**Six-axis handling robot with a gripper for bent tubes**

**Who and why**
- Car-body plants and their line builders. Operators lift long bent tubes between forming, cutting and welding by hand.
- The same robot must later carry heavier tools.

**Work**
- Payload 210 kg, gripper included, with its centre up to 400 mm beyond the tool flange.
- Reach at least 2,400 mm from the upright axis to the wrist centre, in every direction, with no dead sector.
- Half a turn with full payload in 4 s.
- Repeatable to ±0.5 mm at the tube.
- Tube: steel, 65 × 2 mm, about 2.05 m long, 6.5 kg. It is bent 25° in the middle on a 2,150 mm radius. A flange and a crease along the bow must not be gripped.
- The tube stays held if power or air fails.

**Site**
- Feet within 1,000 × 1,000 mm, on M30 floor anchors.
- At most 1,700 kg with stand and gripper. The plant's truck lifts it on forks of 120 × 45 mm, set up to 1,000 mm between centres.
- 400 V three-phase, 15 kW; air at 6 bar.
- Press shop with dust and oil mist: IP54.
- The control cabinet is supplied separately.

**Standards**
- Tool flange ISO 9409-1-125-6-M10.
- Travel limits to ISO 10218-1.

**Service**
- Two shifts a day. Cables must be changeable without taking the arm apart.

**Volume and cost**
- 150 a year.
- Works cost at most €60,000, without cabinet.

**Maker**
- A mid-sized robot builder with cutting, welding, machining, painting and assembly. Regular suppliers cover castings, forgings, mouldings, gears, springs, electronics and drives.

---

**What 210 kg asks of each joint**

I start at the tool. With 215 mm from the bend axis to the flange and 400 mm beyond it, the wrist carries 210 × 9.81 × 0.615 = 1,270 N m. Bend and roll therefore get reducers rated 1,360 N m, which leaves about 90 N m for the weight of the tilting housing.

For reach I take 312 mm from the upright axis to the shoulder, a lower arm of 1,075 mm, and a forearm of 1,180 mm whose axis lies 225 mm above the elbow. With the lower arm at its 76° limit, the wrist centre is 312 + 1,043 + 1,201 = 2,556 mm out.

With the forearm level and the load at the flange, the elbow holds 210 × 9.81 × 1.395 = 2.9 kN m, plus about 0.9 for the forearm. Moving the load 400 mm out adds 0.8, which makes 4.6 kN m. The load lies farthest out with the forearm 7° down: 210 × 9.81 × 1.809 = 3.7, plus at most 1.0 for the forearm, is 4.7 of the elbow reducer's 4.9. A forearm of 1,280 mm would reach 100 mm further, which nobody asks for, but it would take the whole rating when level and about 1% more at 7° down. Lighter wrist housings could save that too, but might cost stiffness. Every kilogram forward of the elbow still counts.

The shoulder sees the elbow's 3.8 kN m plus up to 5.7 × sin 76°, or 9.3 kN m in all. A 380 mm reducer gives 6.4. A counterweight 0.6 m behind the shoulder would need nearly a tonne to give 5.8 kN m, which breaks the mass limit. A gas cylinder is compact but needs its charge checked. I choose three nested coil springs in a swinging can, together 60 N/mm. They pull 23.6 kN on a 244 mm lever at full reach, or 5.8 kN m, and they need no power. The worst place is near 30° of lean: 6.65 less 2.05 leaves 4.6 kN m for the drive, or 5.4 with the load 400 mm out.

The shoulder motor's 36 N m at stall, through 211:1 at 85%, gives 6.5 kN m. The elbow's 30 N m through 193:1 gives 4.9. On axis 1, 30 N m through 132/28 and 36:1 gives 4.3 against a rating of 3.1. The load's inertia there is 210 × 3.17² = 2,110 kg m², and I estimate 910 for the arm. At rated torque the turret gains 1.03 rad/s², so half a turn takes 2 × √(π / 1.03) = 3.5 s and peaks at 103°/s.

All six reducers are bought cycloidal units whose main bearings carry the next link. Separate bearings and gears would add bores to line up and cost more at 150 a year. Axes 1 and 3 share one motor type, and the three wrist axes another.

**Three drives through one forearm**

Wrist motors at the wrist would be simplest. Three of 10 kg at 1.18 m would add 350 N m to an elbow that has less than 200 left. They go behind the elbow instead and drive three concentric shafts through spur pairs.

The inner shaft is 15 mm across and 1,334 mm long. Held only at its ends it would whirl near 1,020 rpm, and it must turn at 36.7 × 81 = 2,970. Three thin bearings inside the middle shaft cut the span to about 400 mm. The flange reducer's ratio of 81 keeps the torque in this train at 735 / 81 / 0.85 = 10.7 N m, which is 18 MPa at the shaft's 14.4 mm grooves and 32 at its key seats, taken as a 12 mm round. The two hollow shafts are sawn from ground tube and the inner one is turned; their keys slide in the rear wheels, so the wrist draws off forward.

**Iron, aluminium and plate**

Base, turret, lower arm and wrist housings are sand-cast ductile iron. Their hollow, curved forms would take many welds, and 150 a year doesn't pay for metal dies. The forearm is cast in A356, because iron would weigh 2.6 times as much where the elbow has little reserve. Castings mostly get 1.5° of draft and 3 mm on machined faces.

The stand could be cast too. Laser-cut S235 needs no pattern, so the cost aim decides for a weldment. Its deck is faced after welding and takes the base on eight M20 screws and two dowels. The shoulder's peak of 16 kN m and the springs' 5.8 tip the stand with 22 kN m. Across the diagonal, 1.12 m between anchors, that is 20 kN on one M30.

Four pockets on the turret take the forks. Their slots narrow to about 146 × 56 mm in the middle, and the two lanes are 892 mm apart.

**A full circle, for the cables too**

A fixed stop would block about 30° of the circle. I use a swinging bar in the base, which the turret's dog tips over by 32° either way; the axis works through ±185°. In a crash the bar bends: 345 MPa × 30 × 72² / 4 is 13.4 kN m, so 5.5 kJ with the load at the flange takes about 24°. With the load 400 mm further out it is 6.6 kJ and 28°. The energy of the motor's rotor and the gears must still be added, and the bar widened if it needs it. The bar is then replaced.

The cables hang in a bow of 950 to 980 mm inside the stand and rise along axis 1, so the twist is spread over their length. Above the turret they run outside the arm in a slit conduit with clamps that open. A route through the arm would be better guarded, but changing a cable would mean taking joints apart.

**Holding the tube by its straight ends**

The bow can't be gripped, so two jaws hold the tube 1,015 mm apart, just beyond it. Each has 90° notches and a 25 mm air cylinder: 491 mm² × 0.6 MPa = 295 N. Without friction the notches hold 590 N per jaw against 32 N of tube weight. The open mouth is 90 mm, and the slanted tube needs 72. With its coil off the valve shuts the jaws, and a check valve keeps the air in.

The frame is mild-steel box section. Aluminium would be lighter, but gripper and tube come to about 80 kg of the 210, so the cheaper steel serves. Even with all 80 kg at the cross beam, 636 mm out, the flange axis would hold 500 of its 735 N m.

**Order of building**

The stand is welded and anchored. Turret, first reducer and base are joined upside down, turned over and bolted on. Shoulder, lower arm and balancer follow, the balancer closed in a press. Then come the elbow with the forearm, the wrist with its shafts, the rear wheels and motors, the harness, the covers and the gripper. Each joint has a reamed 6 mm hole in both links to set its zero.

**Against the brief**

- Payload: to be tested. With the load 400 mm out the elbow holds at most 4.7 of its rated 4.9 kN m, and the shoulder 5.4 of 6.4. The wrist holds 1.27 of 1.36 before the tilting housing's weight, which is still to be worked out.
- Reach: met, 2,556 mm against 2,400. Full circle: met, 370°.
- Half turn: 3.5 s calculated with an estimated arm inertia; to be tested.
- Repeatability: to be tested. Gear play alone may move the tube by 0.20 mm from axis 1 and an estimated 0.27 mm from axis 6. The other axes and the reducers' lost motion must be added before release.
- Tube and bow: met; both grips lie on the straight ends. The bow ends 465 mm from the middle, and the jaws begin at 495. Holding without power or air: to be tested.
- Feet: met, 880 mm square of the 1,000 allowed, with 33 mm holes for M30.
- Mass: estimated 1,370 kg; to be weighed. Forks: they fit; the lift is to be tested.
- Supply: made for 400 V and 6 bar; the 15 kW is to be tested over a working cycle. The motors' ratings add up to 25 kW, so the controller may have to limit what they draw together.
- IP54: to be tested.
- Tool flange: met, with six M10 on a 125 mm circle, an 80 mm pilot, 160 mm outside and a 10 mm dowel hole.
- Travel limits: to be assessed with the cabinet. The stops of axes 2 and 3 take an overrun at teaching speed, not a full-speed crash; the controller's safe position check must brake first.
- Cable change: met by layout; the conduit and clamps open, and each harness comes off at the panel and the motors. Life over two shifts is to be tested. At the ends of travel the cables bend on about 55 mm in the base and 73 mm at the elbow, tighter than I would like. Near ±360° on axis 6 the tool line would come down to about 14 mm and wear; this gripper keeps to ±100°, where the line's bend is still to be worked out. The cables in the base and at the elbow must get longer bows, until they keep the radius their supplier allows in motion; the room under the deck may have to grow for it.
- Two shifts a day: not shown. The springs work between about 320 and 770 MPa in shear; their fatigue life and the reducers' must be calculated for the plant's cycle.
- Volume: sand casting, laser cutting and bought drives suit 150 a year.
- Cost: not costed; it must be summed against the €60,000 before release. The plate stand, steel gripper, sawn shafts and shared motors serve it.

One limit can't be left to whoever plans the paths: in some poses, turning axis 6 far round swings the tube into the lower arm, which could knock it out of the jaws and onto someone. With this gripper on, the controller's safe position check keeps axis 6 within ±100° of its full ±360°. In the pose drawn the tube would strike the cable guard near 110°; at 100° its end passes about 150 mm beside it. That doesn't clear every pose: axes 3 to 5 must get ranges too, still to be worked out, that clear the arm and spare the tool line, and axis 6 may have to get a narrower one with them; some poses are lost.

The model that follows still has the short bows and the full travel of axes 3 to 5. I won't release it until both are changed.

design.py (build123d, millimetres) builds the pieces and their assembly, and ends with product, the parts list, where each made piece names the folder of its shop programs. Its other words: bodies: what moves as one, the first standing still; joins: how the copies of a body hold; joints: a tree, each at 0 in the pose drawn; stops: copies that meet at the end of a range; loops: pins that close a linkage; couples: gears, screws, belts and cables; followers: pushed along until they touch; springs: their two ends; order: each copy with the way it comes from, and how far; show: about six seconds of the product at work; stands: false if it is held, hung or bolted down; mounted: what a wall, door or bench holds; pushed: stays until it is moved on; yearly: how many are made in a year; spec: the ratings, loads, sizes and flows of such a product; drives: what moves each axis; tools: tool points with their payload; harnesses: wires and cables with their ends, holds and runs, cut to length. Part 1 of 5:

FILE: design.py
"""Six-axis transfer robot of the 210 kg class, on a pedestal, with a frame gripper for bent tubes."""

from collections import namedtuple
from functools import cache
from math import acos, asin, atan2, cos, degrees, hypot, pi, radians, sin, sqrt, tan

from build123d import *


# Axes. Each link has x forward, y toward the side of the lower arm, z up.
DECK_Z = 300
SHOULDER = (312, 670)
ARM_LENGTH = 1075
ELBOW = (0, ARM_LENGTH)
ELBOW_OFFSET = 225
ROLL_AXIS = (0, ELBOW_OFFSET)
FOREARM_LENGTH = 1180
WRIST_LENGTH = 215
POSE = {"J1": 158, "J2": 18, "J3": 4, "J4": 0, "J5": 78, "J6": 52}
# J3 is counted against the lower arm; against the horizontal the controller allows 312, from -132 to 180.
# Axes 1 to 3 have padded stops just past their ends. That of axis 1 takes a crash at full speed; those of axes 2 and 3 an overrun at teaching speed and the drive's peak torque.
# In work the controller's safe position check (PL d), fed by the two channels of each safety encoder, brakes before them.
# The wrist axes end by the controller alone. Axis 6 can turn 360 each way; with this gripper it keeps to 100, as the tube would strike the cable guard near 110 in the pose drawn.
RANGE = {"J1": (-185, 185), "J2": (-60, 76), "J3": (-79, 180), "J4": (-360, 360), "J5": (-125, 125), "J6": (-100, 100)}
SPEED = {"J1": 120, "J2": 105, "J3": 110, "J4": 140, "J5": 140, "J6": 220}
PAYLOAD = 210  # with its centre up to 400 beyond the flange

# Shop sizes
STOCK = 3  # on machined faces of castings
DRAFT = 1.5
LEAD = 0.8  # lead-in chamfer
EDGE_BREAK = 0.4  # on cut edges that a hand meets
CAST_ROUND, FACED_ROUND = 3, 7  # on the open edges of cast walls, and on those of bosses that are faced
PLAY = 0.04  # off each pilot
PRESS = 0.03
TIGHT = 0.01  # off the seat of an outer ring that is pressed in; a bearing with both rings tight has C3 clearance
SNUG = 0.01  # on the H7 seat of an outer ring that slides in
K6 = 0.01  # on a ground shaft that inner rings are pressed on
CUP = 0.02  # off the seat of a drawn cup
SLIP = 0.03  # on each ground or bored sliding seat
ROOM = 0.06  # on each milled bore for the pilot of a motor or reducer
PITCH = {3: 0.5, 4: 0.7, 5: 0.8, 6: 1, 8: 1.25, 10: 1.5, 12: 1.75, 14: 1, 16: 2, 20: 2.5, 24: 3, 32: 1.5}
CLEAR = {3: 3.4, 4: 4.5, 5: 5.5, 6: 6.6, 8: 9, 10: 11, 12: 13.5, 16: 17.5, 20: 22}
HEAD = {3: 5.5, 4: 7, 5: 8.5, 6: 10, 8: 13, 10: 16, 12: 18, 16: 24, 20: 30}  # ISO 4762
SOCKET = {3: 2.5, 4: 3, 5: 4, 6: 5, 8: 6, 10: 8, 12: 10, 16: 14, 20: 17}
SINK = {4: 8, 5: 10, 6: 11, 8: 15, 10: 18, 12: 20, 16: 26, 20: 33}  # DIN 974
WASHERS = {6: (6.4, 12, 1.6), 8: (8.4, 16, 1.6)}  # ISO 7089
KEYS = {15: (5, 5, 3), 22: (6, 6, 3.5), 30: (8, 5, 3.1), 35: (10, 8, 5), 50: (14, 6, 4)}  # DIN 6885: width, height, depth; the low form of part 3 in the tubes
GAUGE_PIN = 6  # each joint has a reamed hole in both links; at its zero a pin (J4, J6: a bridge with two pins) enters both
BUFFER = (40, 20)

# Pedestal
FOOTPRINT, PAD_SIZE, PAD_T = 880, 240, 20
DECK_X, DECK_Y, DECK_T, PEDESTAL_WALL = 410, 340, 27, 10
LEG_X, LEG_Y = (100, 355), 395
ANCHOR = 397
TRAY_Z, TRAY_T = 138, 4
HATCH_Y, HATCH_Z, HATCH_T = 150, (160, 250), 3
HATCH_SCREWS = [(s * (HATCH_Y + 12), z) for s in (1, -1) for z in (HATCH_Z[0] + 10, HATCH_Z[1] - 10)]

# Base, from its underside
BASE_X, BASE_Y, BASE_T, BASE_H, BASE_WALL = 335, 240, 24, 210, 13
FOOT_X, FOOT_Y, FOOT_H, FOOT_GRIP = (232, 352), 422, 95, 76
BASE_BOLTS = [(sx * 292, sy * y) for sx in (1, -1) for sy in (1, -1) for y in (295, 362)]
BASE_DOWELS, BASE_SEAT = [(308, 170), (-308, -140)], (-360, 360, -430, 430)
DOWEL_SEAT, DOWEL_FLOAT = (16.06, 14), 2  # the first dowel enters a bore, the second a slot that points at it
BOX_X, BOX_Y, BOX_Z, BOX_WALL, PANEL_T = (-478, -340), 215, (8, 228), 6, 6
BOX_BOLTS = [(y, z) for y in (-80, 80) for z in (45, 125)]
BOX_RIM, BOX_FLOOR = (36, 3), BOX_X[1] - 8
ENTRY_Z, ENTRY_T, ENTRY_FRAME, ENTRY_WINDOW = 80, 14, (126, 100), 72
ENTRY_SCREWS = [(y, ENTRY_Z + z) for y in (-52, 52) for z in (-38, 38)]
PANEL_SCREWS = [(y, z) for y in (-120, 120) for z in (BOX_Z[0] + 12, BOX_Z[1] - 12)]
INLETS = {"J1 power": (-176, 64), "J2 power": (178, 58), "J3 power": (-176, 124), "wrist power": (178, 126), "signal": (178, 192)}
INLET_THREAD, EARTH_AT, PANEL_EARTH_AT = 32, (-135, 40), (100, 48)
BASE_EARTH_AT, BASE_EARTH_COLLAR = (-80, 85), 14
SERVICE_THREAD, AIR_INLET, TOOL_INLET, BATTERY_AT, BATTERY_DEPTH = 14, (-176, 182), (-100, 188), (-20, 190), 52
BULKHEAD_ENDS = (28, 16)
GASKET_T, GASKET_GAP, SPACER_D = 3, 2, 10  # foam, squeezed by a third
BOARD_SIZE, BOARD_T, BOARD_AT, STANDOFF = (130, 70), 1.6, (0, 100), 10
BOARD_SOCKETS = {"J1": -45, "J3": -27, "J4": -9, "J5": 9, "J6": 27, "J2": 45}
ENCODER_PINS = ["5V_{}", "SDP_{}", "VBAT", "SCREEN", "GND", "SDN_{}", "GND", "SCREEN"]
SIGNAL_PINS = ["+5V", "+5V", *(f"SDP_{joint}" for joint in BOARD_SOCKETS), "SCREEN", "GND", "GND", *(f"SDN_{joint}" for joint in BOARD_SOCKETS), "SCREEN"]
BOARD_HOLES = [(x, y) for x in (-60, 60) for y in (-30, 30)]  # plated: they bond the screens to the panel

# Bought servo motors and cycloidal reducers
Motor = namedtuple("Motor", "side plate pilot circle screw shaft reach end rotor stator brake encoder brake_d encoder_d")
MAIN_MOTOR = Motor(176, 18, 114.3, 200, 12, 35, 55, 8, 112, 168, 210, 240, 168, 96)
SHOULDER_MOTOR = Motor(192, 18, 180, 215, 12, 35, 55, 8, 124, 168, 210, 240, 180, 96)
WRIST_MOTOR = Motor(130, 12, 110, 145, 8, 22, 30, 6, 84, 120, 155, 185, 104, 68)
MOTOR_KINDS = {"Main": MAIN_MOTOR, "Shoulder": SHOULDER_MOTOR, "Wrist": WRIST_MOTOR}
Reducer = namedtuple("Reducer", "d body length flange circle count screw sunk carrier bolts bolt through bore crank ratio")
J1_REDUCER = Reducer(440, 370, 100, (40, 80), 404, 24, 12, 0, 320, 256, 16, 0, 132, (112, 90), 36)
J2_REDUCER = Reducer(380, 316, 118, (55, 90), 350, 20, 12, 0, 272, 204, 16, 0, 52, (78, 104), 211)
J3_REDUCER = Reducer(325, 262, 112, (53, 85), 292, 16, 12, 0, 236, 204, 16, 0, 52, (68, 84), 193)
J4_REDUCER = Reducer(208, 166, 92, (18, 80), 187, 12, 8, 22, 150, 128, 10, 42, 48, (48, 46), 51)
J5_REDUCER = Reducer(226, 186, 60, (22, 44), 206, 12, 8, 0, 160, 134, 10, 36, 32, (42, 54), 51)
J6_REDUCER = Reducer(184, 140, 46, (7, 29), 164, 12, 8, 10, 128, 106, 8, 0, 17, (33, 50), 81)
BEARINGS = {"6302": (15, 42, 13, 82), "6006": (30, 55, 13, 116), "6702": (15, 21, 4, 4), "6804": (20, 32, 7, 18), "6805": (25, 37, 7, 22), "6809": (45, 58, 7, 40), "6813": (65, 85, 10, 130),
            "6815": (75, 95, 10, 150)}  # bore, outside, width, grams
CRANK_T, INPUT_BEARING = 8, (-12, -18)

# Axis 1
J1_SEAT = BASE_H + J1_REDUCER.flange[1]
BASE_CEILING, GEAR_CEILING = BASE_H - 40, 366
J1_MODULE, J1_TEETH, J1_GEAR_Z, J1_GEAR_T = 2.5, (28, 132), 332, 24
J1_MOTOR_AT, J1_MOTOR_Z = (0, -J1_MODULE * sum(J1_TEETH) / 2), 405
J1_GEAR_BORE, J1_GEAR_CIRCLE = 120, 146
SLEEVE_D, SLEEVE_BORE, SLEEVE_COLLAR, SLEEVE_SUNK = 100, 90, 150, 10
SEAL_D, SEAL_T, SEAL_Z = 125, 12, 369
GUIDE_BORE, GUIDE_WALL, GUIDE_SCREWS = 80, 4, (70, (35, 135))
SWING_AT, SWING_Y, SWING_ANGLE = (0, 110), 264, 32
SWING_LENGTH, SWING_WIDTH, SWING_T = 218, 72, 30
SWING_PIN, SWING_SHOULDER, SWING_SUNK, SWING_THREAD = 32, 50, 19.5, (24, 34)
SWING_BOSS_H, J1_STOP_R, J1_STOP_Z, J1_DOG = 205, 295, 314, 44
J1_GAUGE, TUNNEL_Y, TUNNEL_H = (-274, -40), 100, 148
DRAIN_R, DRAIN_D, DRAIN_X, DRAIN_Z = 143, 8.5, 200, 193

# Turret, from the base's underside
TABLE_D, TABLE_Z, SKIRT_D = 650, (368, 395), 446
TABLE_T = 15  # over the cored ring under the table
BRACKET_Y, WALL_Y = (313, 333), (-80, -60)
TOOL_PADS, TOOL_PAD_Y = [(-140, -50, 480, 534), (-240, -210, 510, 538)], BRACKET_Y[1] + 10
WALL_PAD_X, WALL_PAD_Z = (-215, -105), (715, 752)
RING_D, RING_REAR_D, RING_FACE = 410, 370, 40
TRUNNION, BALANCER_Y, TRUNNION_SPAN = (-330, 670), 115, 220
J2_FACE = 85
J2_STOP_R, J2_DOG, J2_STOPS = 226, (44, 60), (130, -43)
POCKET, POCKET_SLOT, POCKET_Z = (121, 192, 114), (150, 60), 393
POCKET_Y, LUG_T = {1: 338, -1: -352}, 26
POCKET_X = {1: (79, -198), -1: (172, -105)}
POCKET_BOLTS = [(-38, 30), (0, 30), (38, 30)]
COVER_WALL, COVER_DRAFT, COVER_CORNER = 4, 2.5, 22
J1_COVER = [(108, -97), (-222, -97), (-222, -244), (-103, -244), (-103, -306), (108, -306)]
J1_COVER_H, J1_COVER_EARS = 325, [(120, -250), (-234, -175), (-115, -275)]
J2_COVER = [(128, 100), (66, 158), (-106, 158), (-204, 84), (-204, -84), (-106, -128), (128, -128)]
J2_COVER_H, J2_COVER_EARS = 250, [(140, 60), (140, -90), (-20, -140), (20, 170)]
J2_COVER_VENTS, VENT_X, VENT_WIDTH = (-96, -80, -64, 94, 110, 126), (-90, 45), 8

# Balancer, along its axis from the trunnion
CRANK_PIN = (-244, -18)
CAN_D, CAN_WALL, CAN_Z, CAN_BOSS, CAN_CIRCLE = 280, 12, (-182, 310), 150, 302
CAN_RIB = 225
FRONT_PLATE_T, LID_D, LID_T, LID_CIRCLE = 25, 150, 5, 124
PIN_D, PIN_BODY, PIN_HEAD, PIN_CIRCLE, PIVOT_D, PIVOT_T = 40, 50, 84, 68, 47, 20
TRUNNION_BEARING, TRUNNION_RING_T, TRUNNION_BALL = (30, 47, 22), 18, 40.7  # ISO 12240-1 GE 30; it tilts 6 degrees, the pins 0.3 at most
TRUNNION_Y, TRUNNION_FLOAT = CAN_BOSS - TRUNNION_RING_T / 2, 0.6  # float on each side; the springs draw the walls 0.7 together
PIN_HEAD_T = {"Trunnion pin": 12, "Crank pin": 26}
ROD_D, ROD_PLAY, ROD_LENGTH, ROD_THREAD, GUIDE_D, GUIDE_LENGTH = 40, 0.15, 426, 20, 60, 110
EYE_D, EYE_T, EYE_SHANK = 76, 40, 54
WIPER = (48, 4)
PLATE_DISH, PLATE_RIM, PLATE_HUB, ROD_STUDS = 53, 14, 18, (47, 28)
# Together 60 N/mm: 11 kN with the arm upright, 24 kN at full reach. Corrected shear runs from about 320 to 770 MPa.
# Shot-peened and preset bar; the middle spring is wound left-handed, so that neighbours can't interlock.
SPRINGS = {"Outer spring": (21, 240, 7, 640), "Middle spring": (17, 190, 9, 640), "Inner spring": (14, 148, 11, 590)}  # wire, outside, coils, free length
SPRING_STEP = 4  # a step in each plate centres each spring by its bore

# Lower arm, from the shoulder. The outline runs round these circles; hollow ones have a negative radius.
ARM_OUTLINE = [(0, 0, 200), (2188, 370, -2000), (-375, 860, 600), (*ELBOW, 177), (-665, 660, -600), (-333, 350, -260), (*CRANK_PIN, 50), (-232, -131, -55)]
ARM_OUTER, ARM_HUB_Y, ARM_INNER, ARM_PARTING, ARM_WALL = 340, 212, (58, 185), 198, 9
ARM_FLOORS, CAP_D, CAP_T = (128, 256), 240, 2
ARM_PAD = ARM_OUTER + 5
ARM_BOSSES = [(-28, 854), (-16, 737), (189, 839), (186, 723), (158, 315), (162, 180)]
FORK_GAP, CRANK_SEAT = 48, 205
J3_FACE, J3_STOP_R, J3_DOG, J3_GAUGE_Y = 213, 204, (-70, -56), 160
CAP_POCKET = 28
DOG_TIPS, DOG_ROOT = (10, 140), 26  # where the two stop dogs end, and the wall under them

# Cable way
CONDUIT_BORE, CONDUIT_D = 29, 38.5
CLAMP, CLAMP_SCREWS = (80, 40, 52), 62
CARRIER_T = 8
UPPER_CLAMP, LOWER_CLAMP = (92, 850, 6), (-28, 160, 8)  # x, z, lean
UPPER_CARRIER_SCREWS, LOWER_CARRIER_SCREWS = [(40, 815), (40, 900)], [(-52, 250), (28, 250)]
GUARD_AT, GUARD, GUARD_T = (72, 555), (70, 230, 64), 2
GUARD_SCREWS = [(GUARD_AT[0] + x, GUARD_AT[1] + z) for x in (-48, 48) for z in (-90, 90)]
TURRET_CLAMP = (105, 492, 80)
ELBOW_PLATE, ELBOW_PLATE_Y, ELBOW_CLAMP = [(290, 228), (150, 332), (84, 338), (84, 262), (200, 190), (262, 190)], 124, (192, 252, -58)
ELBOW_PLATE_SCREWS = [(104, 318), (258, 222)]

# Forearm, from the elbow. Rows: x, half width, underside, top, upper and lower corner radius.
FOREARM_ROWS = [(-168, 133, 92, 358, 128, 124), (-70, 131, 70, 357, 123, 100), (30, 122, 0, 353, 110, 70), (130, 113, -50, 350, 98, 52), (230, 109, -6, 348, 94, 54),
                (330, 107, 62, 346, 92, 58), (430, 106, 102, 344, 92, 66), (530, 106, 114, 343, 92, 74), (640, 106, 118, 341, 94, 90),
                (745, 106, 119, 338, 98, 98), (853, 106, 119, 331, 104, 104)]
FOREARM_REAR, FOREARM_TIP, FOREARM_WALL = -165, 850, 12
FOREARM_PADS = [(805, 56, 352, 22), (455, 36, 350, 20), (358, 36, 351, 20), (182, 36, 388, 32), (-28, 38, 378, 26)]  # x, half width, top, length
ELBOW_RING, ELBOW_RIM, ELBOW_BOSS = 364, (352, 178), 286
ELBOW_RIB, ELBOW_RIB_ANGLES = (170, 194, 112, 131), (40, 108)
ELBOW_LEDGE, ELBOW_LEDGE_Z = [(92, 100), (92, 114), (0, 150), (-74, 150), (-74, 100)], (226, 244)
J3_MOTOR_Y = -60
J3_STOPS = (36, 96)
GEAR_ROOM, BULKHEAD = 236, (-88, -58)
MOTOR_PLATE_T, MOTOR_PLATE_CIRCLE = 20, 252
WRIST_COVER = [(124, 380), (52, 462), (-52, 466), (-178, 326), (-170, 60), (76, 60), (128, 98)]
WRIST_COVER_H, WRIST_COVER_EARS = 218, [(137, 352), (-189, 300), (-100, 48)]
CABLE_ENTRY, J3_CABLE_EXIT = (-8, 412), (-128, 104)
AIR_OUTLET, TOOL_OUTLET = (-68, 408), (-98, 376)
DRESS_CLIPS, DRESS_Y = [(230, 266), (600, 256)], -114
WRIST_MODULE, WHEEL_T, WRIST_TEETH = 2, 14, {"J4": (24, 66), "J5": (24, 66), "J6": (39, 51)}
WRIST_MOTOR_ANGLES = {"J4": 180, "J5": 62, "J6": -62}
WHEEL_X = {"J4": -112, "J5": -131, "J6": -150}
SHAFT_D = {"J4": 50, "J5": 30, "J6": 15}
SHAFT_X = {"J4": (-76, 822), "J5": (-123, 1129), "J6": (-168, 1166)}
REAR_KEYS, ROLL_KEY = {"J4": (24, 40), "J5": (24, 40), "J6": (23, 40)}, (15, 25)  # middle from the end, and length
TAIL_BEARING_X, END_FLOAT = -170, 0.4
ROLL_SEAL, ROLL_WALL = (65, 80, 8), (802, 818)
SHAFT_WALL = {"J4": 6, "J5": 4.5}
# Three sealed bearings carry the inner shaft in the honed middle one; the two would whirl at 4900 rpm, and turn 2970 at most.
STEADY_X, HONED_BORE = (280, 630, 980), BEARINGS["6702"][1] + 2 * SNUG  # H8
SHANK_D, JOURNAL_LENGTH = SHAFT_D["J6"] - SLIP, 54  # the inner shaft's shank, over which these bearings slide on from the rear, and its k6 front end
SNAP_RING, SNAP_GROOVE = (1.2, 1.75, 3), (14.4, 1.3)  # SW 15: thickness, radial width and gap; its groove's diameter and width

# Wrist, from its centre
J4_FACE, NECK, NECK_FLANGE, HEAD_R = -250, 96, 166, 58
J5_FACE, J6_FACE = -62, -195
QUILL_D, QUILL_COLLAR, QUILL_X = 72, 90, (-254, -73)
CHEEK_Y, GEAR_COVER_Y, DRUM_Y = (51, 76), 118, -140
CHEEK = [(42, 64), (-42, 64), (-67, 12), (-67, -144), (67, -144), (67, 12)]
CHEEK_SCREWS = [(s * x, z) for s in (1, -1) for x, z in ((35, 49), (52, -45), (46, -130))]
CHEEK_DOWELS = [(52, -75), (-52, -95)]
SPUR_MODULE, SPUR_TEETH, SPUR_Y = 1.5, 35, (82, 96)
TRANSFER_Z = -2 * SPUR_MODULE * SPUR_TEETH
CARTRIDGE_D, CARTRIDGE_NOSE, CARTRIDGE_Y, CARTRIDGE_CIRCLE = 75, 52, 32, 64
LOWER_FLANGE, LOWER_FLANGE_T, LOWER_CIRCLE = 78, 5, 67
J5_GAUGE_R = 56
TILT_SEAL, TILT_SEAL_Y = (80, 95, 8), 57
ROLL_MARK, BARREL_BOSS = (30, 92, 10), (135, 22)  # angle, reach and width; angle and diameter
Mitre = namedtuple("Mitre", "name module teeth face bore hub back shim key")  # key: its middle from the apex, and its length
LARGE_MITRE, SMALL_MITRE = Mitre("Large", 2.5, 26, 10, 30, 44, 60, 42, (48, 18)), Mitre("Small", 2, 24, 11, 15, 27, 32, 21, (24, 14))
HOLLOW_MITRE = LARGE_MITRE._replace(back=-QUILL_X[1], key=(63, 18))
THRUST_FACE, MITRE_LAND = 36, (48.5, 50)  # from the apex; the needle bearing lies between them
SHIM_T = 0.5  # behind each mitre gear, picked in steps of 0.05 to set its backlash and contact
FLANGE_D, FLANGE_CIRCLE, FLANGE_PILOT = 160, 125, 80  # ISO 9409-1-125-6-M10

# Gripper, from the wrist centre, x toward the tube
ADAPTER_D, HUB_D, HUB_Z, HUB_T = 184, 254, -272, 15
GRIPPER_PLATE = (440, 420, 20)
RAIL, RAIL_X, RAIL_Y, TUBE_WALL = (80, 40), (-225, 725), 170, 3
RAIL_TOP = HUB_Z - HUB_T - GRIPPER_PLATE[2]
BEAM, BEAM_X, BEAM_Y = (80, 50), 636, 385
BLOCK_X, BLOCK_Y, BLOCK_UNDER = (532, 706), 475, -337
BLOCK_CAP_T, BLOCK_SPACER, BLOCK_SCREWS = 20, (60, 40, 150), [(575, 440), (669, 440)]
FINGER_Y, FINGER_T, FINGER_BAR, FINGER_X = 507.5, 25, 20, (525, 952)
FINGER_SCREWS, JAW_GUIDES, JAW_STROKE = (565, 625, 680), (705, 772), 50
CYLINDER_X, CYLINDER_BORE, CYLINDER_H, JAW_X, JAW_PLAY = (528, 605), 25, 32, 660, 0.3
WORK_D, WORK_AT, WORK_HALF, WORK_ANGLE, WORK_R = 65, (890, -405), 1012, 12.5, 2150
VALVE_AT = (140, 0)
HOSE_CLIP_H, RAIL_CLIPS, BEAM_CLIP = 7, (300, 400, 500), (BEAM_X - 24, 320)
DRUM_CLIP, LINE_HOLE, LINE_HOLE_D = (26, -103, 90), (96, -112), 20
CARRIER_PILOT, J5_PILOT, J6_PILOT, CAP_CIRCLE, GLAND_HOLE, BUSHING_HOLE = 170, 78, 60, 210, 52, 38
CLAMP_GRIP = 42
BUNDLE = {"arm": 25, "J1": 15, "J2": 15, "tool": 11}
ENTRY_AT = {"arm": (0, ENTRY_Z + 14), "J1": (-20, ENTRY_Z - 16), "J2": (20, ENTRY_Z - 16)}
GUIDE_AT, GUIDE_SEAL = {"arm": (0, 18), "J1": (-18, -16), "J2": (18, -16)}, (-26, 3)


# ---------------------------------------------------------------- sketches and features

AXES = {"x": Vector(1, 0, 0), "y": Vector(0, 1, 0), "z": Vector(0, 0, 1)}
CUT = Mode.SUBTRACT
machined = []  # the cut features of the pieces, in the order in which they are drawn


def way(side):
    return AXES[side[-1]] * (-1 if side[0] == "-" else 1)


def sense(side):
    return -1 if side[0] == "-" else 1


def spot(axis, at, level):
    """The point at that level along the axis; at holds the two other coordinates in their order."""
    u, v = at
    return Vector({"x": (level, u, v), "y": (u, level, v), "z": (u, v, level)}[axis[-1]])


def across(axis, level):
    return {"x": Plane.YZ.offset(level), "y": Plane.XZ.offset(-level), "z": Plane.XY.offset(level)}[axis[-1]]


def along(side, at=(0, 0), level=0, spin=0):
    """The place of a piece whose own z points to that side."""
    return Plane(spot(side, at, level), AXES["y" if side[-1] == "x" else "x"], way(side)).location * Rot(0, 0, spin)


def polar(r, angle, at=(0, 0)):
    return at[0] + r * cos(radians(angle)), at[1] + r * sin(radians(angle))


def bolt_circle(d, count, start=0, at=(0, 0)):
    return [polar(d / 2, start + 360 * k / count, at) for k in range(count)]


def shifted(points, at):
    return [(u + at[0], v + at[1]) for u, v in points]


def circle(d, *spots):
    with BuildSketch() as sketch:
        with Locations(*(spots or [(0, 0)])):
            Circle(d / 2)
    return sketch.sketch


def outline(points, r=0, inset=0):
    if sum(a[0] * b[1] - a[1] * b[0] for a, b in zip(points, [*points[1:], points[0]])) < 0:
        points = points[::-1]
    with BuildSketch() as sketch:
        Polygon(*points, align=None)
        if r:
            fillet(sketch.vertices(), r)
        if inset:
            offset(amount=-inset)
    return sketch.sketch


def oblong(u0, u1, v0, v1, r=0):
    return outline([(u0, v0), (u1, v0), (u1, v1), (u0, v1)], r)


def belt(circles, inset=0):
    """The outline that runs anticlockwise round circles (u, v, radius); it passes those of negative radius on their inner side."""
    circles = [(u, v, r - inset) for u, v, r in circles]
    normals = [degrees(atan2(b[1] - a[1], b[0] - a[0]) - acos((a[2] - b[2]) / hypot(b[0] - a[0], b[1] - a[1]))) for a, b in zip(circles, circles[1:] + circles[:1])]
    with BuildSketch() as sketch:
        with BuildLine():
            for k, (u, v, r) in enumerate(circles):
                start, end, after = normals[k - 1], normals[k], circles[(k + 1) % len(circles)]
                turn = (end - start) % 360 if r > 0 else -((start - end) % 360)
                ThreePointArc(*(polar(r, start + turn * t, (u, v)) for t in (0, 0.5, 1)))
                Line(polar(r, end, (u, v)), polar(after[2], end, after))
        make_face()
    return sketch.sketch


def slot(a, b, width):
    return belt([(*a, width / 2), (*b, width / 2)])


def pad(sketch, axis, start, end, taper=0, mode=Mode.ADD):
    return extrude(across(axis, start) * sketch, abs(end - start), AXES[axis[-1]] * (1 if end > start else -1), taper=taper, mode=mode)


def blend(axis, *sections, ruled=True, mode=Mode.ADD):
    """A loft through sections (level, sketch)."""
    return loft([across(axis, level) * sketch for level, sketch in sections], ruled=ruled, mode=mode)


def drafted(sketch, axis, parting, *ends):
    for end in ends:
        pad(sketch, axis, parting, end, DRAFT)


def broken(profile):
    """The corners (radius, z) of a profile of (diameter, z) or (diameter, z, chamfer)."""
    corners, points = [Vector(p[0] / 2, p[1]) for p in profile], []
    for k, p in enumerate(profile):
        ends = [corners[k - 1], corners[(k + 1) % len(corners)]] if len(p) > 2 else []
        points += [corners[k] + (end - corners[k]).normalized() * p[2] for end in ends] or [corners[k]]
    return [(p.X, p.Y) for p in points]


def spun(profile, place=Location(), r=0, mode=Mode.ADD):
    section = outline(broken(profile))
    if r:
        with BuildSketch() as soft:
            add(section)
            fillet([v for v in soft.vertices() if v.X > 0], r)
        section = soft.sketch
    return revolve(place * (Plane.XZ * section), Axis.Z.located(place), mode=mode)


def turned(profile):
    machined.append(dict(kind="profile", points=broken(profile)))
    spun(profile)


def seat(side, mouth, floor, d, at=(0, 0), core=0, fit=False):
    """A round recess or spot face, open to that side; core is what stays standing in it. A fit has a lead-in."""
    machined.append(dict(kind="seat", side=side, mouth=mouth, floor=floor, d=d, at=at, core=core, fit=fit))
    deep = abs(mouth - floor)
    rim = [(d, -LEAD), (d + 2 * LEAD, 0)] if fit and not core else [(d, 0)]
    hub = [(core - 2 * LEAD, 0), (core, -LEAD)] if fit and core else [(core, 0)]
    spun([(core, -deep), (d, -deep), *rim, *hub], along(side, at, mouth), mode=CUT)


def skim(side, floor, area, deep=STOCK + 1):
    """A face milled over the area (u0, u1, v0, v1)."""
    machined.append(dict(kind="skim", side=side, mouth=floor + sense(side) * deep, floor=floor, area=area))
    pad(oblong(*area), side, floor, floor + sense(side) * deep, mode=CUT)


def milled_slot(side, mouth, floor, a, b, width):
    machined.append(dict(kind="slot", side=side, mouth=mouth, floor=floor, a=a, b=b, width=width))
    pad(slot(a, b, width), side, mouth, floor, mode=CUT)


def drill(side, level, spots, profile):
    with BuildPart(mode=Mode.PRIVATE) as tool:
        spun(profile)
    add([along(side, at, level) * tool.part for at in spots], mode=CUT)


def holes(side, level, spots, d, depth, sink=None, ream=False):
    """Drilled holes; sink is the (diameter, depth) of a counterbore."""
    machined.append(dict(kind="hole", side=side, mouth=level, spots=spots, d=d, depth=depth, sink=sink, ream=ream))
    top = [(d, -sink[1]), (sink[0], -sink[1]), (sink[0], 0)] if sink else [(d, 0)]
    drill(side, level, spots, [(0, -depth), (d, -depth), *top, (0, 0)])


def bolt_holes(side, level, spots, screw, depth, sunk=0):
    holes(side, level, spots, CLEAR[screw], depth, (SINK[screw], sunk) if sunk else None)


def tapped(side, level, spots, screw, depth, through=False):
    """Threads, drilled 2.5 pitches deeper where they are blind."""
    core, drilled = screw - PITCH[screw], depth + (0 if through else 2.5 * PITCH[screw])
    machined.append(dict(kind="thread", side=side, mouth=level, spots=spots, d=screw, depth=depth, drilled=drilled, through=through))
    tip = [(0, -depth)] if through else [(0, -drilled), (core, -drilled), (core, -depth)]
    drill(side, level, spots, [*tip, (screw, -depth), (screw, 0), (0, 0)])


def grease_way(side, level, spots, length, sunk=0):
    """A passage into a gear room, tapped for a nipple or a plug."""
    holes(side, level, spots, 5, length, (13, sunk) if sunk else None)
    tapped(side, level - sense(side) * sunk, spots, 6, min(8, length - sunk), through=length - sunk <= 8)


def gauge_hole(at, outward, depth):
    """A mastering hole that is drilled and reamed in a jig, which stands on the link's machined seat."""
    machined.append(dict(kind="slanted hole", at=tuple(at), along=tuple(-Vector(outward)), d=GAUGE_PIN, depth=depth, ream=True))
    spun([(0, -depth), (GAUGE_PIN, -depth), (GAUGE_PIN, 0), (0, 0)], Plane(at, z_dir=outward).location, mode=CUT)


def radial_gauge_hole(r, angle, level, depth, at=(0, 0)):
    gauge_hole(spot("y", polar(r, angle, at), level), spot("y", polar(1, angle), 0), depth)


def keyway(bore, start, end):
    width, height, depth = KEYS[bore]
    top = bore / 2 + height - depth + 0.3
    machined.append(dict(kind="keyway", width=width, top=top, start=start, end=end))
    pad(oblong(0, top, -width / 2, width / 2), "z", start, end, mode=CUT)


def key_seat(shaft, middle, length):
    width, _, depth = KEYS[shaft]
    run = (length - width) / 2 + 0.1
    milled_slot("+x", shaft / 2 + 0.01, shaft / 2 - depth, (0, middle - run), (0, middle + run), width)


def backlash(module, count):
    """What a hobbed gear's teeth are thinned by: 0.04 modules for run-out and the pilots' play, and what a growth of 0.1% in hardening takes back."""
    return round(0.04 * module + 0.001 * module * count * tan(radians(20)), 2)


def half_tooth(module, count, r, thinned):
    """Half the angle of an involute tooth of 20 degrees at that radius."""
    base, involute = module * count / 2 * cos(radians(20)), lambda a: tan(a) - a
    return degrees((pi / 2 - thinned / module) / count + involute(radians(20)) - involute(acos(min(1, base / r))))


@cache
def tooth_gaps(module, count):
    """What a hob takes from the blank; one tooth points along x."""
    pitch_r, step = module * count / 2, 360 / count
    root = pitch_r - 1.25 * module
    flank = [(r, half_tooth(module, count, r, backlash(module, count))) for r in (pitch_r + module * k for k in (-0.9, 0, 1.05))]
    foot = min(flank[0][1] + degrees(0.16 * module / root), step / 2 - degrees(0.1 * module / root))
    with BuildLine(mode=Mode.PRIVATE) as tooth:
        up = ThreePointArc(*(polar(r, -a) for r, a in flank))
        down = ThreePointArc(*(polar(r, a) for r, a in flank[::-1]))
        Line(up @ 1, down @ 0)
        Polyline(down @ 1, polar(root, foot), polar(root, step - foot), polar(flank[0][0], step - flank[0][1]))
    wheel = Wire([Rot(0, 0, k * step) * edge for k in range(count) for edge in tooth.edges()])
    return Face(Wire.make_circle(pitch_r + 2 * module), [wheel])


def teeth(module, count, start, end):
    machined.append(dict(kind="teeth", module=module, count=count, start=start, end=end))
    pad(tooth_gaps(module, count), "z", start, end, mode=CUT)


def edges_at(part, axis, level):
    k = "xyz".index(axis)
    return [e for e in part.edges() if all(abs(tuple(e @ t)[k] - level) < 0.01 for t in (0, 0.3, 0.5, 1))]


def rounded_pad(sketch, axis, start, end, taper=0, r=CAST_ROUND):
    """Rounded at both ends; a drafted one keeps its foot square."""
    with BuildPart(mode=Mode.PRIVATE) as block:
        pad(sketch, axis, start, end, taper)
        fillet(edges_at(block, axis, end) + ([] if taper else edges_at(block, axis, start)), r)
    add(block.part)


def faces_at(part, level, axis="z"):
    k = "xyz".index(axis)
    return [face for face in part.faces().filter_by((Plane.YZ, Plane.XZ, Plane.XY)[k]) if abs(tuple(face.center())[k] - level) < 0.01]


def break_edges(side, level, outlines=(), openings=(), size=EDGE_BREAK):
    """An open outline ends at two steps, which the tool keeps off."""
    cut = [wire if wire.is_closed else Wire(wire.order_edges()[2:-2]) for wire in outlines]
    machined.append(dict(kind="edge", side=side, mouth=level, outlines=cut, openings=openings, size=size))
    chamfer([edge for wire in (*outlines, *openings) for edge in wire.edges()], size)


def break_plate_edges(part, top, windows=False):
    """Breaks the outline of a plate on both faces, and its windows if a hand passes them."""
    for side, level in (("-z", 0), ("+z", top)):
        faces = faces_at(part, level)
        break_edges(side, level, [face.outer_wire() for face in faces], [wire for face in faces for wire in face.inner_wires() if windows])


def case_bolts(reducer, at=(0, 0)):
    return bolt_circle(reducer.circle, reducer.count, 180 / reducer.count, at)


def carrier_bolts(reducer, at=(0, 0)):
    """Three groups of four, between the cranks."""
    return [polar(reducer.bolts / 2, group + a, at) for group in (60, 180, 300) for a in (-30, -10, 10, 30)]


def motor_bolts(motor, at=(0, 0)):
    return bolt_circle(motor.circle, 4, 45, at)


def clamp_bolts(clamp):
    return [polar(s * CLAMP_SCREWS / 2, -clamp[2], clamp) for s in (1, -1)]


def stop_lug(r0, r1, angle, width, at=(0, 0)):
    """A lug with one flank on the radius at that angle; it lies anticlockwise from it, or clockwise if its width is negative."""
    inner, outer = polar(r0, angle, at), polar(r1, angle, at)
    return outline([inner, outer, polar(width, angle + 90, outer), polar(1.4 * width, angle + 90, inner)], 5)


WRIST_MOTOR_AT = {joint: polar(WRIST_MODULE * sum(WRIST_TEETH[joint]) / 2, a, ROLL_AXIS) for joint, a in WRIST_MOTOR_ANGLES.items()}
MOTOR_PLATE_SCREWS = [polar(MOTOR_PLATE_CIRCLE / 2, a, ROLL_AXIS) for a in (22, 108, 135, 225, 252, 338)]
_lean = radians(POSE["J2"])
CRANK_AT = (SHOULDER[0] + CRANK_PIN[0] * cos(_lean) + CRANK_PIN[1] * sin(_lean), SHOULDER[1] - CRANK_PIN[0] * sin(_lean) + CRANK_PIN[1] * cos(_lean))
BALANCER_LENGTH = hypot(CRANK_AT[0] - TRUNNION[0], CRANK_AT[1] - TRUNNION[1])
BALANCER_TILT = degrees(asin((CRANK_AT[1] - TRUNNION[1]) / BALANCER_LENGTH))
ROD_STEP = BALANCER_LENGTH - EYE_SHANK - ROD_LENGTH
SPRING_SEATS = {name: (ROD_STEP - PLATE_DISH + k * SPRING_STEP, CAN_Z[1] - STOCK + (len(SPRINGS) - k) * SPRING_STEP) for k, name in enumerate(SPRINGS)}
SPRING_PILOTS = [outside - 2 * wire - 1 for wire, outside, _, _ in SPRINGS.values()]


# ---------------------------------------------------------------- pedestal, welded from plate

LEG_Z = (PAD_T, DECK_Z - DECK_T)


def arched(half):
    return outline([(-half, LEG_Z[0]), (-205, LEG_Z[0]), (-105, 130), (105, 130), (205, LEG_Z[0]), (half, LEG_Z[0]), (half, LEG_Z[1]), (-half, LEG_Z[1])])


@cache
def make_foot_pad():
    with BuildPart() as foot:
        pad(oblong(FOOTPRINT / 2 - PAD_SIZE, FOOTPRINT / 2, FOOTPRINT / 2 - PAD_SIZE, FOOTPRINT / 2, 5), "z", 0, PAD_T)
        pad(circle(33, (ANCHOR, ANCHOR)), "z", 0, PAD_T, mode=CUT)  # for the site's M30 floor anchor, in the open corner
    return foot.part


@cache
def make_pedestal_front():
    with BuildPart() as wall:
        pad(arched(DECK_X - 4), "z", 0, PEDESTAL_WALL)
        break_plate_edges(wall, PEDESTAL_WALL)
    return wall.part


@cache
def make_pedestal_side():
    with BuildPart() as wall:
        pad(arched(DECK_Y - PEDESTAL_WALL), "z", 0, PEDESTAL_WALL)
        break_plate_edges(wall, PEDESTAL_WALL)
    return wall.part


@cache
def make_hatch_wall():  # the side under the connector box, with a window on the cables of axis 1
    with BuildPart() as wall:
        pad(arched(DECK_Y - PEDESTAL_WALL), "z", 0, PEDESTAL_WALL)
        pad(oblong(-HATCH_Y, HATCH_Y, *HATCH_Z, 20), "z", 0, PEDESTAL_WALL, mode=CUT)
        break_plate_edges(wall, PEDESTAL_WALL, windows=True)
        tapped("+z", PEDESTAL_WALL, HATCH_SCREWS, 6, PEDESTAL_WALL, through=True)
    return wall.part


@cache
def make_hatch_cover():
    with BuildPart() as cover:
        pad(oblong(-HATCH_Y - 24, HATCH_Y + 24, HATCH_Z[0] - 10, HATCH_Z[1] + 10, 10), "z", 0, HATCH_T)
        pad(circle(7.5, *HATCH_SCREWS), "z", 0, HATCH_T, mode=CUT)
        break_plate_edges(cover, HATCH_T)
    return cover.part


@cache
def make_leg_plate():
    with BuildPart() as leg:
        pad(outline([(215, LEG_Z[0]), (LEG_X[1], LEG_Z[0]), (LEG_X[1], LEG_Z[1]), (LEG_X[0], LEG_Z[1]), (LEG_X[0], 160)]), "z", 0, PEDESTAL_WALL)
    return leg.part


@cache
def make_leg_web():
    with BuildPart() as web:
        pad(oblong(DECK_Y, LEG_Y - PEDESTAL_WALL, *LEG_Z), "z", 0, PEDESTAL_WALL)
    return web.part


@cache
def make_cable_tray():  # shuts the room in which the cables of axis 1 hang, and drains it
    with BuildPart() as tray:
        x, y = DECK_X - 2 * PEDESTAL_WALL, DECK_Y - PEDESTAL_WALL
        pad(oblong(-x, x, -y, y, 16), "z", 0, TRAY_T)
        pad(circle(8), "z", 0, TRAY_T, mode=CUT)
    return tray.part


@cache
def make_deck():
    with BuildPart() as deck:
        quarter = [(DECK_X, DECK_Y), (LEG_X[1], DECK_Y), (LEG_X[1], LEG_Y + 10), (LEG_X[0], LEG_Y + 10), (LEG_X[0], DECK_Y)]
        half = quarter + [(-x, y) for x, y in quarter[::-1]]
        pad(outline(half + [(-x, -y) for x, y in half], 4), "z", 0, DECK_T + STOCK)
        pad(belt([(0, 0, 240), (-270, 0, 55)]), "z", 0, DECK_T + STOCK, mode=CUT)  # drawn out under the tunnel, so that no cable meets its edge
        skim("+z", DECK_T, BASE_SEAT)
        break_plate_edges(deck, DECK_T + STOCK)
        rim = faces_at(deck, DECK_T)[0].outer_wire().edges()
        break_edges("+z", DECK_T, [Wire([edge for edge in rim if s * edge.center().Y > DECK_Y - 1]) for s in (1, -1)])
        tapped("+z", DECK_T, BASE_BOLTS, 20, DECK_T, through=True)
        holes("+z", DECK_T, BASE_DOWELS, 16, 18, ream=True)
    return deck.part


# ---------------------------------------------------------------- base and connector box


def base_feet(inset, r):
    return [oblong(sx * (FOOT_X[0] + inset), sx * (FOOT_X[1] - inset), sy * (BASE_Y + inset), sy * (FOOT_Y - inset), r) for sx in (1, -1) for sy in (1, -1)]


@cache
def base_core(grown=0):
    with BuildPart() as core:
        wall, roof = 2 * (BASE_WALL - grown), BASE_CEILING - STOCK + grown
        spun([(0, -40), (550 - wall, -40), (554 - wall, -STOCK), (494 - wall, 138 + grown), (470 - wall, 150 + grown), (330, roof), (SLEEVE_BORE + 10 + grown, roof), (SLEEVE_BORE + 6 + grown, 240), (0, 240)])
        drafted(oblong(BOX_X[1] - 40, -150, -64 - grown, 64 + grown), "z", -STOCK, 128 + grown, -30)
        for pocket in base_feet(20 - grown, 14):
            drafted(pocket, "z", -STOCK, 48 + grown, -30)
    return core.part


@cache
def base_casting():
    with BuildPart() as base:
        spun([(0, -STOCK), (560, -STOCK), (492, 160), (340, BASE_H - 18), (336, BASE_H + STOCK), (0, BASE_H + STOCK)])
        fillet(edges_at(base, "z", 160), 25)
        rounded_pad(oblong(-BASE_X, BASE_X, -BASE_Y - 10, BASE_Y + 10, 10), "z", -STOCK, BASE_T, DRAFT)
        for foot in base_feet(0, 10):
            pad(foot, "z", -STOCK, FOOT_H, DRAFT)
        for sx in (1, -1):
            for sy in (1, -1):
                rounded_pad(slot((sx * 170, sy * 160), (sx * 275, sy * 265), 30), "z", -STOCK, FOOT_H - 20, DRAFT)  # rib
        fillet(edges_at(base, "z", FOOT_H), 5)
        rounded_pad(oblong(BOX_X[1] - STOCK - 4, -150, -TUNNEL_Y, TUNNEL_Y), "z", -STOCK, TUNNEL_H, DRAFT)  # cable tunnel
        rounded_pad(oblong(-140, 140, SWING_Y - 38, SWING_Y + 38, 12), "z", -STOCK, SWING_BOSS_H, DRAFT)  # cradle of the swinging stop
        blend("z", (88, oblong(-20, 20, SWING_Y + 6, 320, 4)), (SWING_BOSS_H + 1, oblong(-90, 90, SWING_Y + STOCK, 320, 4)), mode=CUT)
        # cast chamfers round the cradle's milled faces
        swept = [(*at, SWING_WIDTH / 2) for at in (SWING_AT, *(polar(138, 90 + angle, SWING_AT) for angle in (-SWING_ANGLE, SWING_ANGLE)))]
        face = Pos(0, SWING_Y + 38, 0) * Rot(DRAFT, 0, 0)
        loft([face * (across("y", -deep) * belt(swept, deep - CAST_ROUND)) for deep in (-1, CAST_ROUND + 2)], ruled=True, mode=CUT)
        pad(outline([(SWING_Y - 4, SWING_BOSS_H + 1), (SWING_Y + 6, SWING_BOSS_H + 1), (SWING_Y + 6, SWING_BOSS_H - 9)]), "x", -98, 98, mode=CUT)
        pad(oblong(150, DRAIN_X + STOCK + 1, -15, 15, 4), "z", 160, DRAIN_Z + 12, DRAFT)
        add(base_core(), mode=CUT)
        pad(circle(44, *BASE_BOLTS), "z", -STOCK, 50, -DRAFT)
        pad(circle(56, SWING_AT), "y", SWING_Y - 78, SWING_Y - 8)
    return base.part

def break_toe(foot):
    """Breaks the sole's edge where a foot overhangs the deck."""
    toe = foot - oblong(-DECK_X, DECK_X, -LEG_Y, LEG_Y)
    machined.append(dict(kind="edge", side="-z", mouth=0, outlines=[Wire([edge for edge in toe.edges() if abs(edge.center().Y) > LEG_Y + 1])], openings=(), size=LEAD))
    with BuildPart(mode=Mode.PRIVATE) as chip:
        pad(toe, "z", 0, LEAD)
        pad(foot, "z", LEAD, 0, 45, CUT)
    add(chip.part, mode=CUT)


@cache
def make_base():
    with BuildPart() as base:
        add(base_casting())
        skim("-z", 0, BASE_SEAT)
        for foot in base_feet(0, 10):
            break_toe(foot)
        seat("+z", BASE_H + STOCK, BASE_H, 350)
        seat("+z", BASE_H, BASE_H - SLEEVE_SUNK, SLEEVE_COLLAR, fit=True)
        bolt_holes("-z", BASE_CEILING - STOCK, carrier_bolts(J1_REDUCER), 16, BASE_H - BASE_CEILING + STOCK, STOCK)
        bolt_holes("+z", FOOT_H, BASE_BOLTS, 20, FOOT_H, FOOT_H - FOOT_GRIP)
        break_edges("+z", FOOT_H, openings=[wire for face in faces_at(base, FOOT_H) for wire in face.inner_wires()], size=LEAD)
        (first, second), (width, deep) = BASE_DOWELS, DOWEL_SEAT
        toward = degrees(atan2(first[1] - second[1], first[0] - second[0]))
        seat("-z", 0, deep, width, first, fit=True)
        milled_slot("-z", 0, deep, polar(-DOWEL_FLOAT, toward, second), polar(DOWEL_FLOAT, toward, second), width)
        holes("+z", BASE_H, [(DRAIN_R, 0)], DRAIN_D, BASE_H - DRAIN_Z + 6)  # the old grease leaves under the reducer
        seat("+x", DRAIN_X + STOCK + 1, DRAIN_X, 18, (0, DRAIN_Z))
        holes("+x", DRAIN_X, [(0, DRAIN_Z)], DRAIN_D - 0.5, DRAIN_X - DRAIN_R - 2)
        tapped("+x", DRAIN_X, [(0, DRAIN_Z)], 10, 12)
        holes("+z", TUNNEL_H, [J1_GAUGE], GAUGE_PIN, 10, ream=True)
        for angle in (-SWING_ANGLE, SWING_ANGLE, 0):
            milled_slot("+y", SWING_Y + 38, SWING_Y, SWING_AT, polar(138, 90 + angle, SWING_AT), SWING_WIDTH + (0.1 if angle else -4))
        seat("+y", SWING_Y, SWING_Y - SWING_SUNK, SWING_PIN, SWING_AT, fit=True)
        tapped("+y", SWING_Y - SWING_SUNK, [SWING_AT], SWING_THREAD[0], SWING_THREAD[1] + 5)
        skim("-x", BOX_X[1], (-110, 110, -5, 155), 8)
        tapped("-x", BOX_X[1], BOX_BOLTS, 8, 18)
        tapped("-x", BOX_X[1], [BASE_EARTH_AT], 5, 10)
    return base.part


def entry_outline(width, height, r):
    return oblong(-width / 2, width / 2, ENTRY_Z - height / 2, ENTRY_Z + height / 2, r)


@cache
def connector_box_casting():
    with BuildPart() as box:
        mouth, back = BOX_X[0] - STOCK, BOX_X[1] + STOCK
        pad(oblong(-BOX_Y, BOX_Y, *BOX_Z, 14), "x", mouth, back, DRAFT)
        pad(oblong(-BOX_Y - BOX_RIM[1], BOX_Y + BOX_RIM[1], BOX_Z[0] - BOX_RIM[1], BOX_Z[1] + BOX_RIM[1], 14 + BOX_RIM[1]), "x", mouth, BOX_X[0] + BOX_RIM[0], DRAFT)
        pad(oblong(-BOX_Y + BOX_WALL, BOX_Y - BOX_WALL, BOX_Z[0] + BOX_WALL, BOX_Z[1] - BOX_WALL, 9), "x", mouth, BOX_FLOOR, DRAFT, CUT)
        for y, z in PANEL_SCREWS:
            inward = 1 if z < BOARD_AT[1] else -1
            blend("x", (mouth, oblong(y - 9, y + 9, z - 8 * inward, z + 8 * inward, 3)), (BOX_X[1] - 4, oblong(y - 13, y + 13, z - 6 * inward, z + 12 * inward, 3)))
        pad(entry_outline(ENTRY_WINDOW, ENTRY_WINDOW, 14), "x", BOX_FLOOR - 1, back, DRAFT, CUT)
        pad(circle(22, *BOX_BOLTS), "x", BOX_FLOOR, BOX_FLOOR - STOCK, 10)
    return box.part


@cache
def make_connector_box():
    with BuildPart() as box:
        add(connector_box_casting())
        skim("+x", BOX_X[1], (-220, 220, 0, 235))
        bolt_holes("+x", BOX_X[1], BOX_BOLTS, 8, 8)
        holes("+x", BOX_X[1], [BASE_EARTH_AT], 11, 8)
        tapped("+x", BOX_X[1], [EARTH_AT], 5, 8, through=True)
        tapped("+x", BOX_X[1], ENTRY_SCREWS, 6, 8, through=True)
        skim("-x", BOX_X[0], (-220, 220, 0, 235))
        for at in BOX_BOLTS:
            seat("-x", BOX_FLOOR - STOCK, BOX_FLOOR, 24, at)
        tapped("-x", BOX_X[0], PANEL_SCREWS, 6, 12)
    return box.part


@cache
def make_connector_panel():
    with BuildPart() as panel:
        pad(oblong(-BOX_Y, BOX_Y, *BOX_Z, 14), "z", 0, PANEL_T)
        pad(circle(CLEAR[6], *PANEL_SCREWS), "z", 0, PANEL_T, mode=CUT)
        break_plate_edges(panel, PANEL_T)
        tapped("+z", PANEL_T, [*INLETS.values(), BATTERY_AT], INLET_THREAD, PANEL_T, through=True)
        tapped("+z", PANEL_T, [AIR_INLET, TOOL_INLET], SERVICE_THREAD, PANEL_T, through=True)
        tapped("+z", PANEL_T, [PANEL_EARTH_AT], 5, PANEL_T, through=True)  # left bare under the earth stud's collar
        tapped("+z", PANEL_T, shifted(BOARD_HOLES, BOARD_AT), 3, PANEL_T, through=True)
    return panel.part


@cache
def make_panel_gasket():
    with BuildSketch() as window:
        add(oblong(-BOX_Y + BOX_WALL + 2, BOX_Y - BOX_WALL - 2, BOX_Z[0] + BOX_WALL + 2, BOX_Z[1] - BOX_WALL - 2, 7))
        add(circle(20, *PANEL_SCREWS), mode=CUT)
    with BuildPart() as gasket:
        pad(oblong(-BOX_Y, BOX_Y, *BOX_Z, 14), "z", 0, GASKET_T)
        pad(window.sketch, "z", 0, GASKET_T, mode=CUT)
        pad(circle(SPACER_D, *PANEL_SCREWS), "z", 0, GASKET_T, mode=CUT)
    return gasket.part


@cache
def make_encoder_board():
    with BuildPart() as board:
        pad(oblong(-BOARD_SIZE[0] / 2, BOARD_SIZE[0] / 2, -BOARD_SIZE[1] / 2, BOARD_SIZE[1] / 2), "z", 0, BOARD_T)
        pad(circle(3.2, *BOARD_HOLES), "z", 0, BOARD_T, mode=CUT)
    return board.part


# ---------------------------------------------------------------- axis 1


@cache
def make_cable_sleeve():  # its collar centres the reducer on the base
    with BuildPart() as sleeve:
        top, collar = SEAL_Z + SEAL_T - BASE_H, SLEEVE_COLLAR + 2 * PRESS
        turned([(SLEEVE_BORE, -SLEEVE_SUNK, 2), (collar, -SLEEVE_SUNK, LEAD), (collar, 0), (140 - PLAY, 0), (140 - PLAY, 5, LEAD), (SLEEVE_D, 5), (SLEEVE_D, top, 1.5), (SLEEVE_BORE, top, 2)])
    return sleeve.part


GUIDE_EARS = [polar(GUIDE_SCREWS[0], angle) for angle in GUIDE_SCREWS[1]]


@cache
def make_cable_guide():  # lines the sleeve and turns with the turret; the seal in its mouth carries the cables
    with BuildPart() as guide:
        d, end = GUIDE_BORE + 2 * GUIDE_WALL, BASE_CEILING - 10 - TABLE_Z[1]
        spun([(GUIDE_BORE, end), (d, end, 0.5), (d, -10), (d + 16, 0), (114, 0), (114, GUIDE_WALL), (GUIDE_BORE, GUIDE_WALL, LEAD)])
        fillet(min(edges_at(guide, "z", end), key=lambda edge: edge.radius), 3)
        pad(circle(30, *GUIDE_EARS), "z", 0, GUIDE_WALL)
        pad(circle(7.5, *GUIDE_EARS), "z", 0, GUIDE_WALL, mode=CUT)
    return guide.part


@cache
def make_swing_stop():  # the turret's dog tips it over, and is stopped at 186 each way; it takes the 5.5 kJ of a crash in 24 degrees of bend, and is replaced
    with BuildPart() as stop:
        pad(slot((0, 0), (0, SWING_LENGTH), SWING_WIDTH), "z", 0, SWING_T)
        seat("+z", SWING_T, 0, SWING_PIN, fit=True)
    return stop.part


@cache
def make_centre_gear():
    with BuildPart() as gear:
        tip = J1_MODULE * (J1_TEETH[1] + 2)
        turned([(J1_GEAR_BORE, 0, LEAD), (tip, 0), (tip, J1_GEAR_T), (J1_GEAR_BORE, J1_GEAR_T, LEAD)])
        bolt_holes("+z", J1_GEAR_T, bolt_circle(J1_GEAR_CIRCLE, 6), 8, J1_GEAR_T, 9)
        teeth(J1_MODULE, J1_TEETH[1], 0, J1_GEAR_T)
    return gear.part


def motor_pinion(motor, module, count, start, end, hub):
    """A pinion on a motor's shaft, measured from the motor's face; a screw in the shaft's end draws it against the shoulder."""
    with BuildPart() as pinion:
        tip = module * (count + 2)
        turned([(motor.shaft, 5, LEAD), (hub, 5, LEAD), (hub, start), (tip, start), (tip, end), (motor.shaft + 9, end, 0.5), (motor.shaft + 9, motor.reach + 1), (motor.shaft, motor.reach + 1)])
        keyway(motor.shaft, 5, motor.reach + 1)
        teeth(module, count, start, end)
    return pinion.part


@cache
def make_j1_pinion():
    return motor_pinion(MAIN_MOTOR, J1_MODULE, J1_TEETH[0], J1_MOTOR_Z - J1_GEAR_Z - J1_GEAR_T - 1, J1_MOTOR_Z - J1_GEAR_Z + 1, 56)


# ---------------------------------------------------------------- turret

J2_CASE = J2_FACE - J2_REDUCER.flange[1]
J2_EARS = shifted(J2_COVER_EARS, SHOULDER)
CLIP_REACH, CLIP_HEIGHT = 26, 34


def clip_screw(x, y, heading):
    return polar(CLIP_REACH, heading + 90, (x, y))


@cache
def turret_casting():
    with BuildPart() as turret:
        low, top = TABLE_Z
        with BuildSketch(mode=Mode.PRIVATE) as table:
            Circle(TABLE_D / 2)
            add(oblong(-266, 150, 0, BRACKET_Y[1] - 2))
            add(oblong(-170, 237, POCKET_Y[-1] + 5, 0))
            add(oblong(0, 335, WALL_Y[0], RING_FACE - 6))
        pad(table.sketch, "z", low, top)
        fillet(edges_at(turret, "z", top), 6)
        fillet(edges_at(turret, "z", low), CAST_ROUND)
        rounded_pad(circle(SKIRT_D), "z", low, J1_SEAT - STOCK, DRAFT, FACED_ROUND)
        pad(circle(112, J1_MOTOR_AT), "z", low, J1_GEAR_Z - 20)
        rounded_pad(oblong(-90, 90, J1_MOTOR_AT[1] - 90, J1_MOTOR_AT[1] + 90, 12), "z", top, J1_MOTOR_Z + STOCK, DRAFT, FACED_ROUND)
        pad(circle(26, *J1_COVER_EARS), "z", top, J1_MOTOR_Z + STOCK)
        # near bracket with its cable shield and two tool pads
        rounded_pad(belt([(140, low + 10, 10), (140, 442, 10), (40, 480, -20), (12, 528, 15), (*TRUNNION, 46), (-256, 418, 10), (-256, low + 10, 10)]), "y", *BRACKET_Y)
        rounded_pad(outline([(140, 556), (4, 520), (4, 452), (166, 452)], 10), "y", BRACKET_Y[0] - 4, BRACKET_Y[1] + 12)
        rounded_pad(slot((16, 536), (-268, 683), 16), "y", BRACKET_Y[0] - 6, BRACKET_Y[1] + 6)
        for area in TOOL_PADS:
            rounded_pad(oblong(*area, 6), "y", BRACKET_Y[1], TOOL_PAD_Y, 5)
        rounded_pad(circle(100, TRUNNION), "y", BALANCER_Y + CAN_BOSS + 3, BALANCER_Y + TRUNNION_SPAN + STOCK, r=FACED_ROUND)
        # far wall, which runs from the other trunnion into the shoulder ring
        windows = [oblong(-215, -105, top + 4, top + 80, 25), oblong(70, 168, top + 4, top + 84, 25)]  # for the cables
        rounded_pad(belt([(300, low + 10, 10), (300, 730, 10), (*TRUNNION, 46), (-256, 418, 10), (-256, low + 10, 10)]) - windows, "y", *WALL_Y)
        rounded_pad(oblong(*WALL_PAD_X, WALL_Y[0] - 6, WALL_Y[1] + 4, 12), "z", *WALL_PAD_Z)
        rounded_pad(outline([(40, 704), (150, 690), (150, 742), (40, 736)], 5), "y", WALL_Y[1] - 5, WALL_Y[1] + 22, 4)
        rounded_pad(circle(100, TRUNNION), "y", BALANCER_Y - CAN_BOSS - 3, BALANCER_Y - TRUNNION_SPAN - STOCK, r=FACED_ROUND)
        rear_edge = [(RING_REAR_D + 2 * deep, WALL_Y[0] + deep) for deep in (-STOCK, 2)]  # a cast chamfer that outlasts the facing
        spun([(0, WALL_Y[0] - STOCK), *rear_edge, (RING_D, -16), (RING_D, RING_FACE), (0, RING_FACE)], along("+y", SHOULDER, spin=20))
        fillet(edges_at(turret, "y", RING_FACE), 6)
        rounded_pad(outline([(175, top - 5), (332, top - 5), (450, 520), (160, 540)]), "y", WALL_Y[0], RING_FACE - 10)
        for angle, width in zip(J2_STOPS, (41, -41)):
            rounded_pad(stop_lug(RING_D / 2 - 22, J2_STOP_R + 26, angle, width, SHOULDER), "y", -47, RING_FACE + 6)
        for side, places in POCKET_X.items():
            for x in places:
                rounded_pad(oblong(x - 62, x + 62, low, 451, 8), "y", POCKET_Y[side] - side * LUG_T, POCKET_Y[side] + side * STOCK, r=FACED_ROUND)
        # cored rooms and cable windows
        spun([(SKIRT_D + 76, low - 1), (TABLE_D - 30, low - 1), (TABLE_D - 40, top - TABLE_T), (SKIRT_D + 86, top - TABLE_T)], mode=CUT)
        spun([(0, 280), (J1_REDUCER.body - 2 * STOCK, 280), (J1_REDUCER.body - 2 * STOCK, 312), (348, 312), (346, GEAR_CEILING), (SLEEVE_D + 8, GEAR_CEILING), (SLEEVE_D + 8, 410), (0, 410)], mode=CUT)
        spun([(0, -90), (SHOULDER_MOTOR.pilot - 8, -90), (SHOULDER_MOTOR.pilot - 8, -52), (J2_REDUCER.body - 20, -52), (J2_REDUCER.body - 2 * STOCK, -42), (J2_REDUCER.body - 2 * STOCK, J2_CASE + STOCK),
              (J2_REDUCER.d, J2_CASE + STOCK), (J2_REDUCER.d, RING_FACE - 4), (J2_REDUCER.d + 10, RING_FACE + 1), (J2_REDUCER.d + 10, 50), (0, 50)], along("+y", SHOULDER), mode=CUT)
        relief = [(196, 412), (320, 412), (352, 450), (192, 456)]
        blend("y", *((y, outline(relief, 10, inset)) for y, inset in ((WALL_Y[0] - 1, -CAST_ROUND - 1), (WALL_Y[0] + CAST_ROUND + 1, 1))), mode=CUT)
        pad(outline(relief, 10), "y", WALL_Y[0] - 1, RING_FACE - 32, mode=CUT)
        pad(circle(PIN_BODY - 2 * STOCK, TRUNNION), "y", -120, 350, mode=CUT)
        pad(circle(76, J1_MOTOR_AT), "z", J1_GEAR_Z - 3, J1_MOTOR_Z + STOCK, mode=CUT)
        for window in windows:
            pad(window, "y", WALL_Y[0] - 1, WALL_Y[1] + 1, mode=CUT)
        rounded_pad(oblong(-J1_DOG / 2, J1_DOG / 2, -J1_STOP_R - 28, -J1_STOP_R + 48, 4), "z", top - 10, J1_SEAT + 1)  # the dog of axis 1
    return turret.part
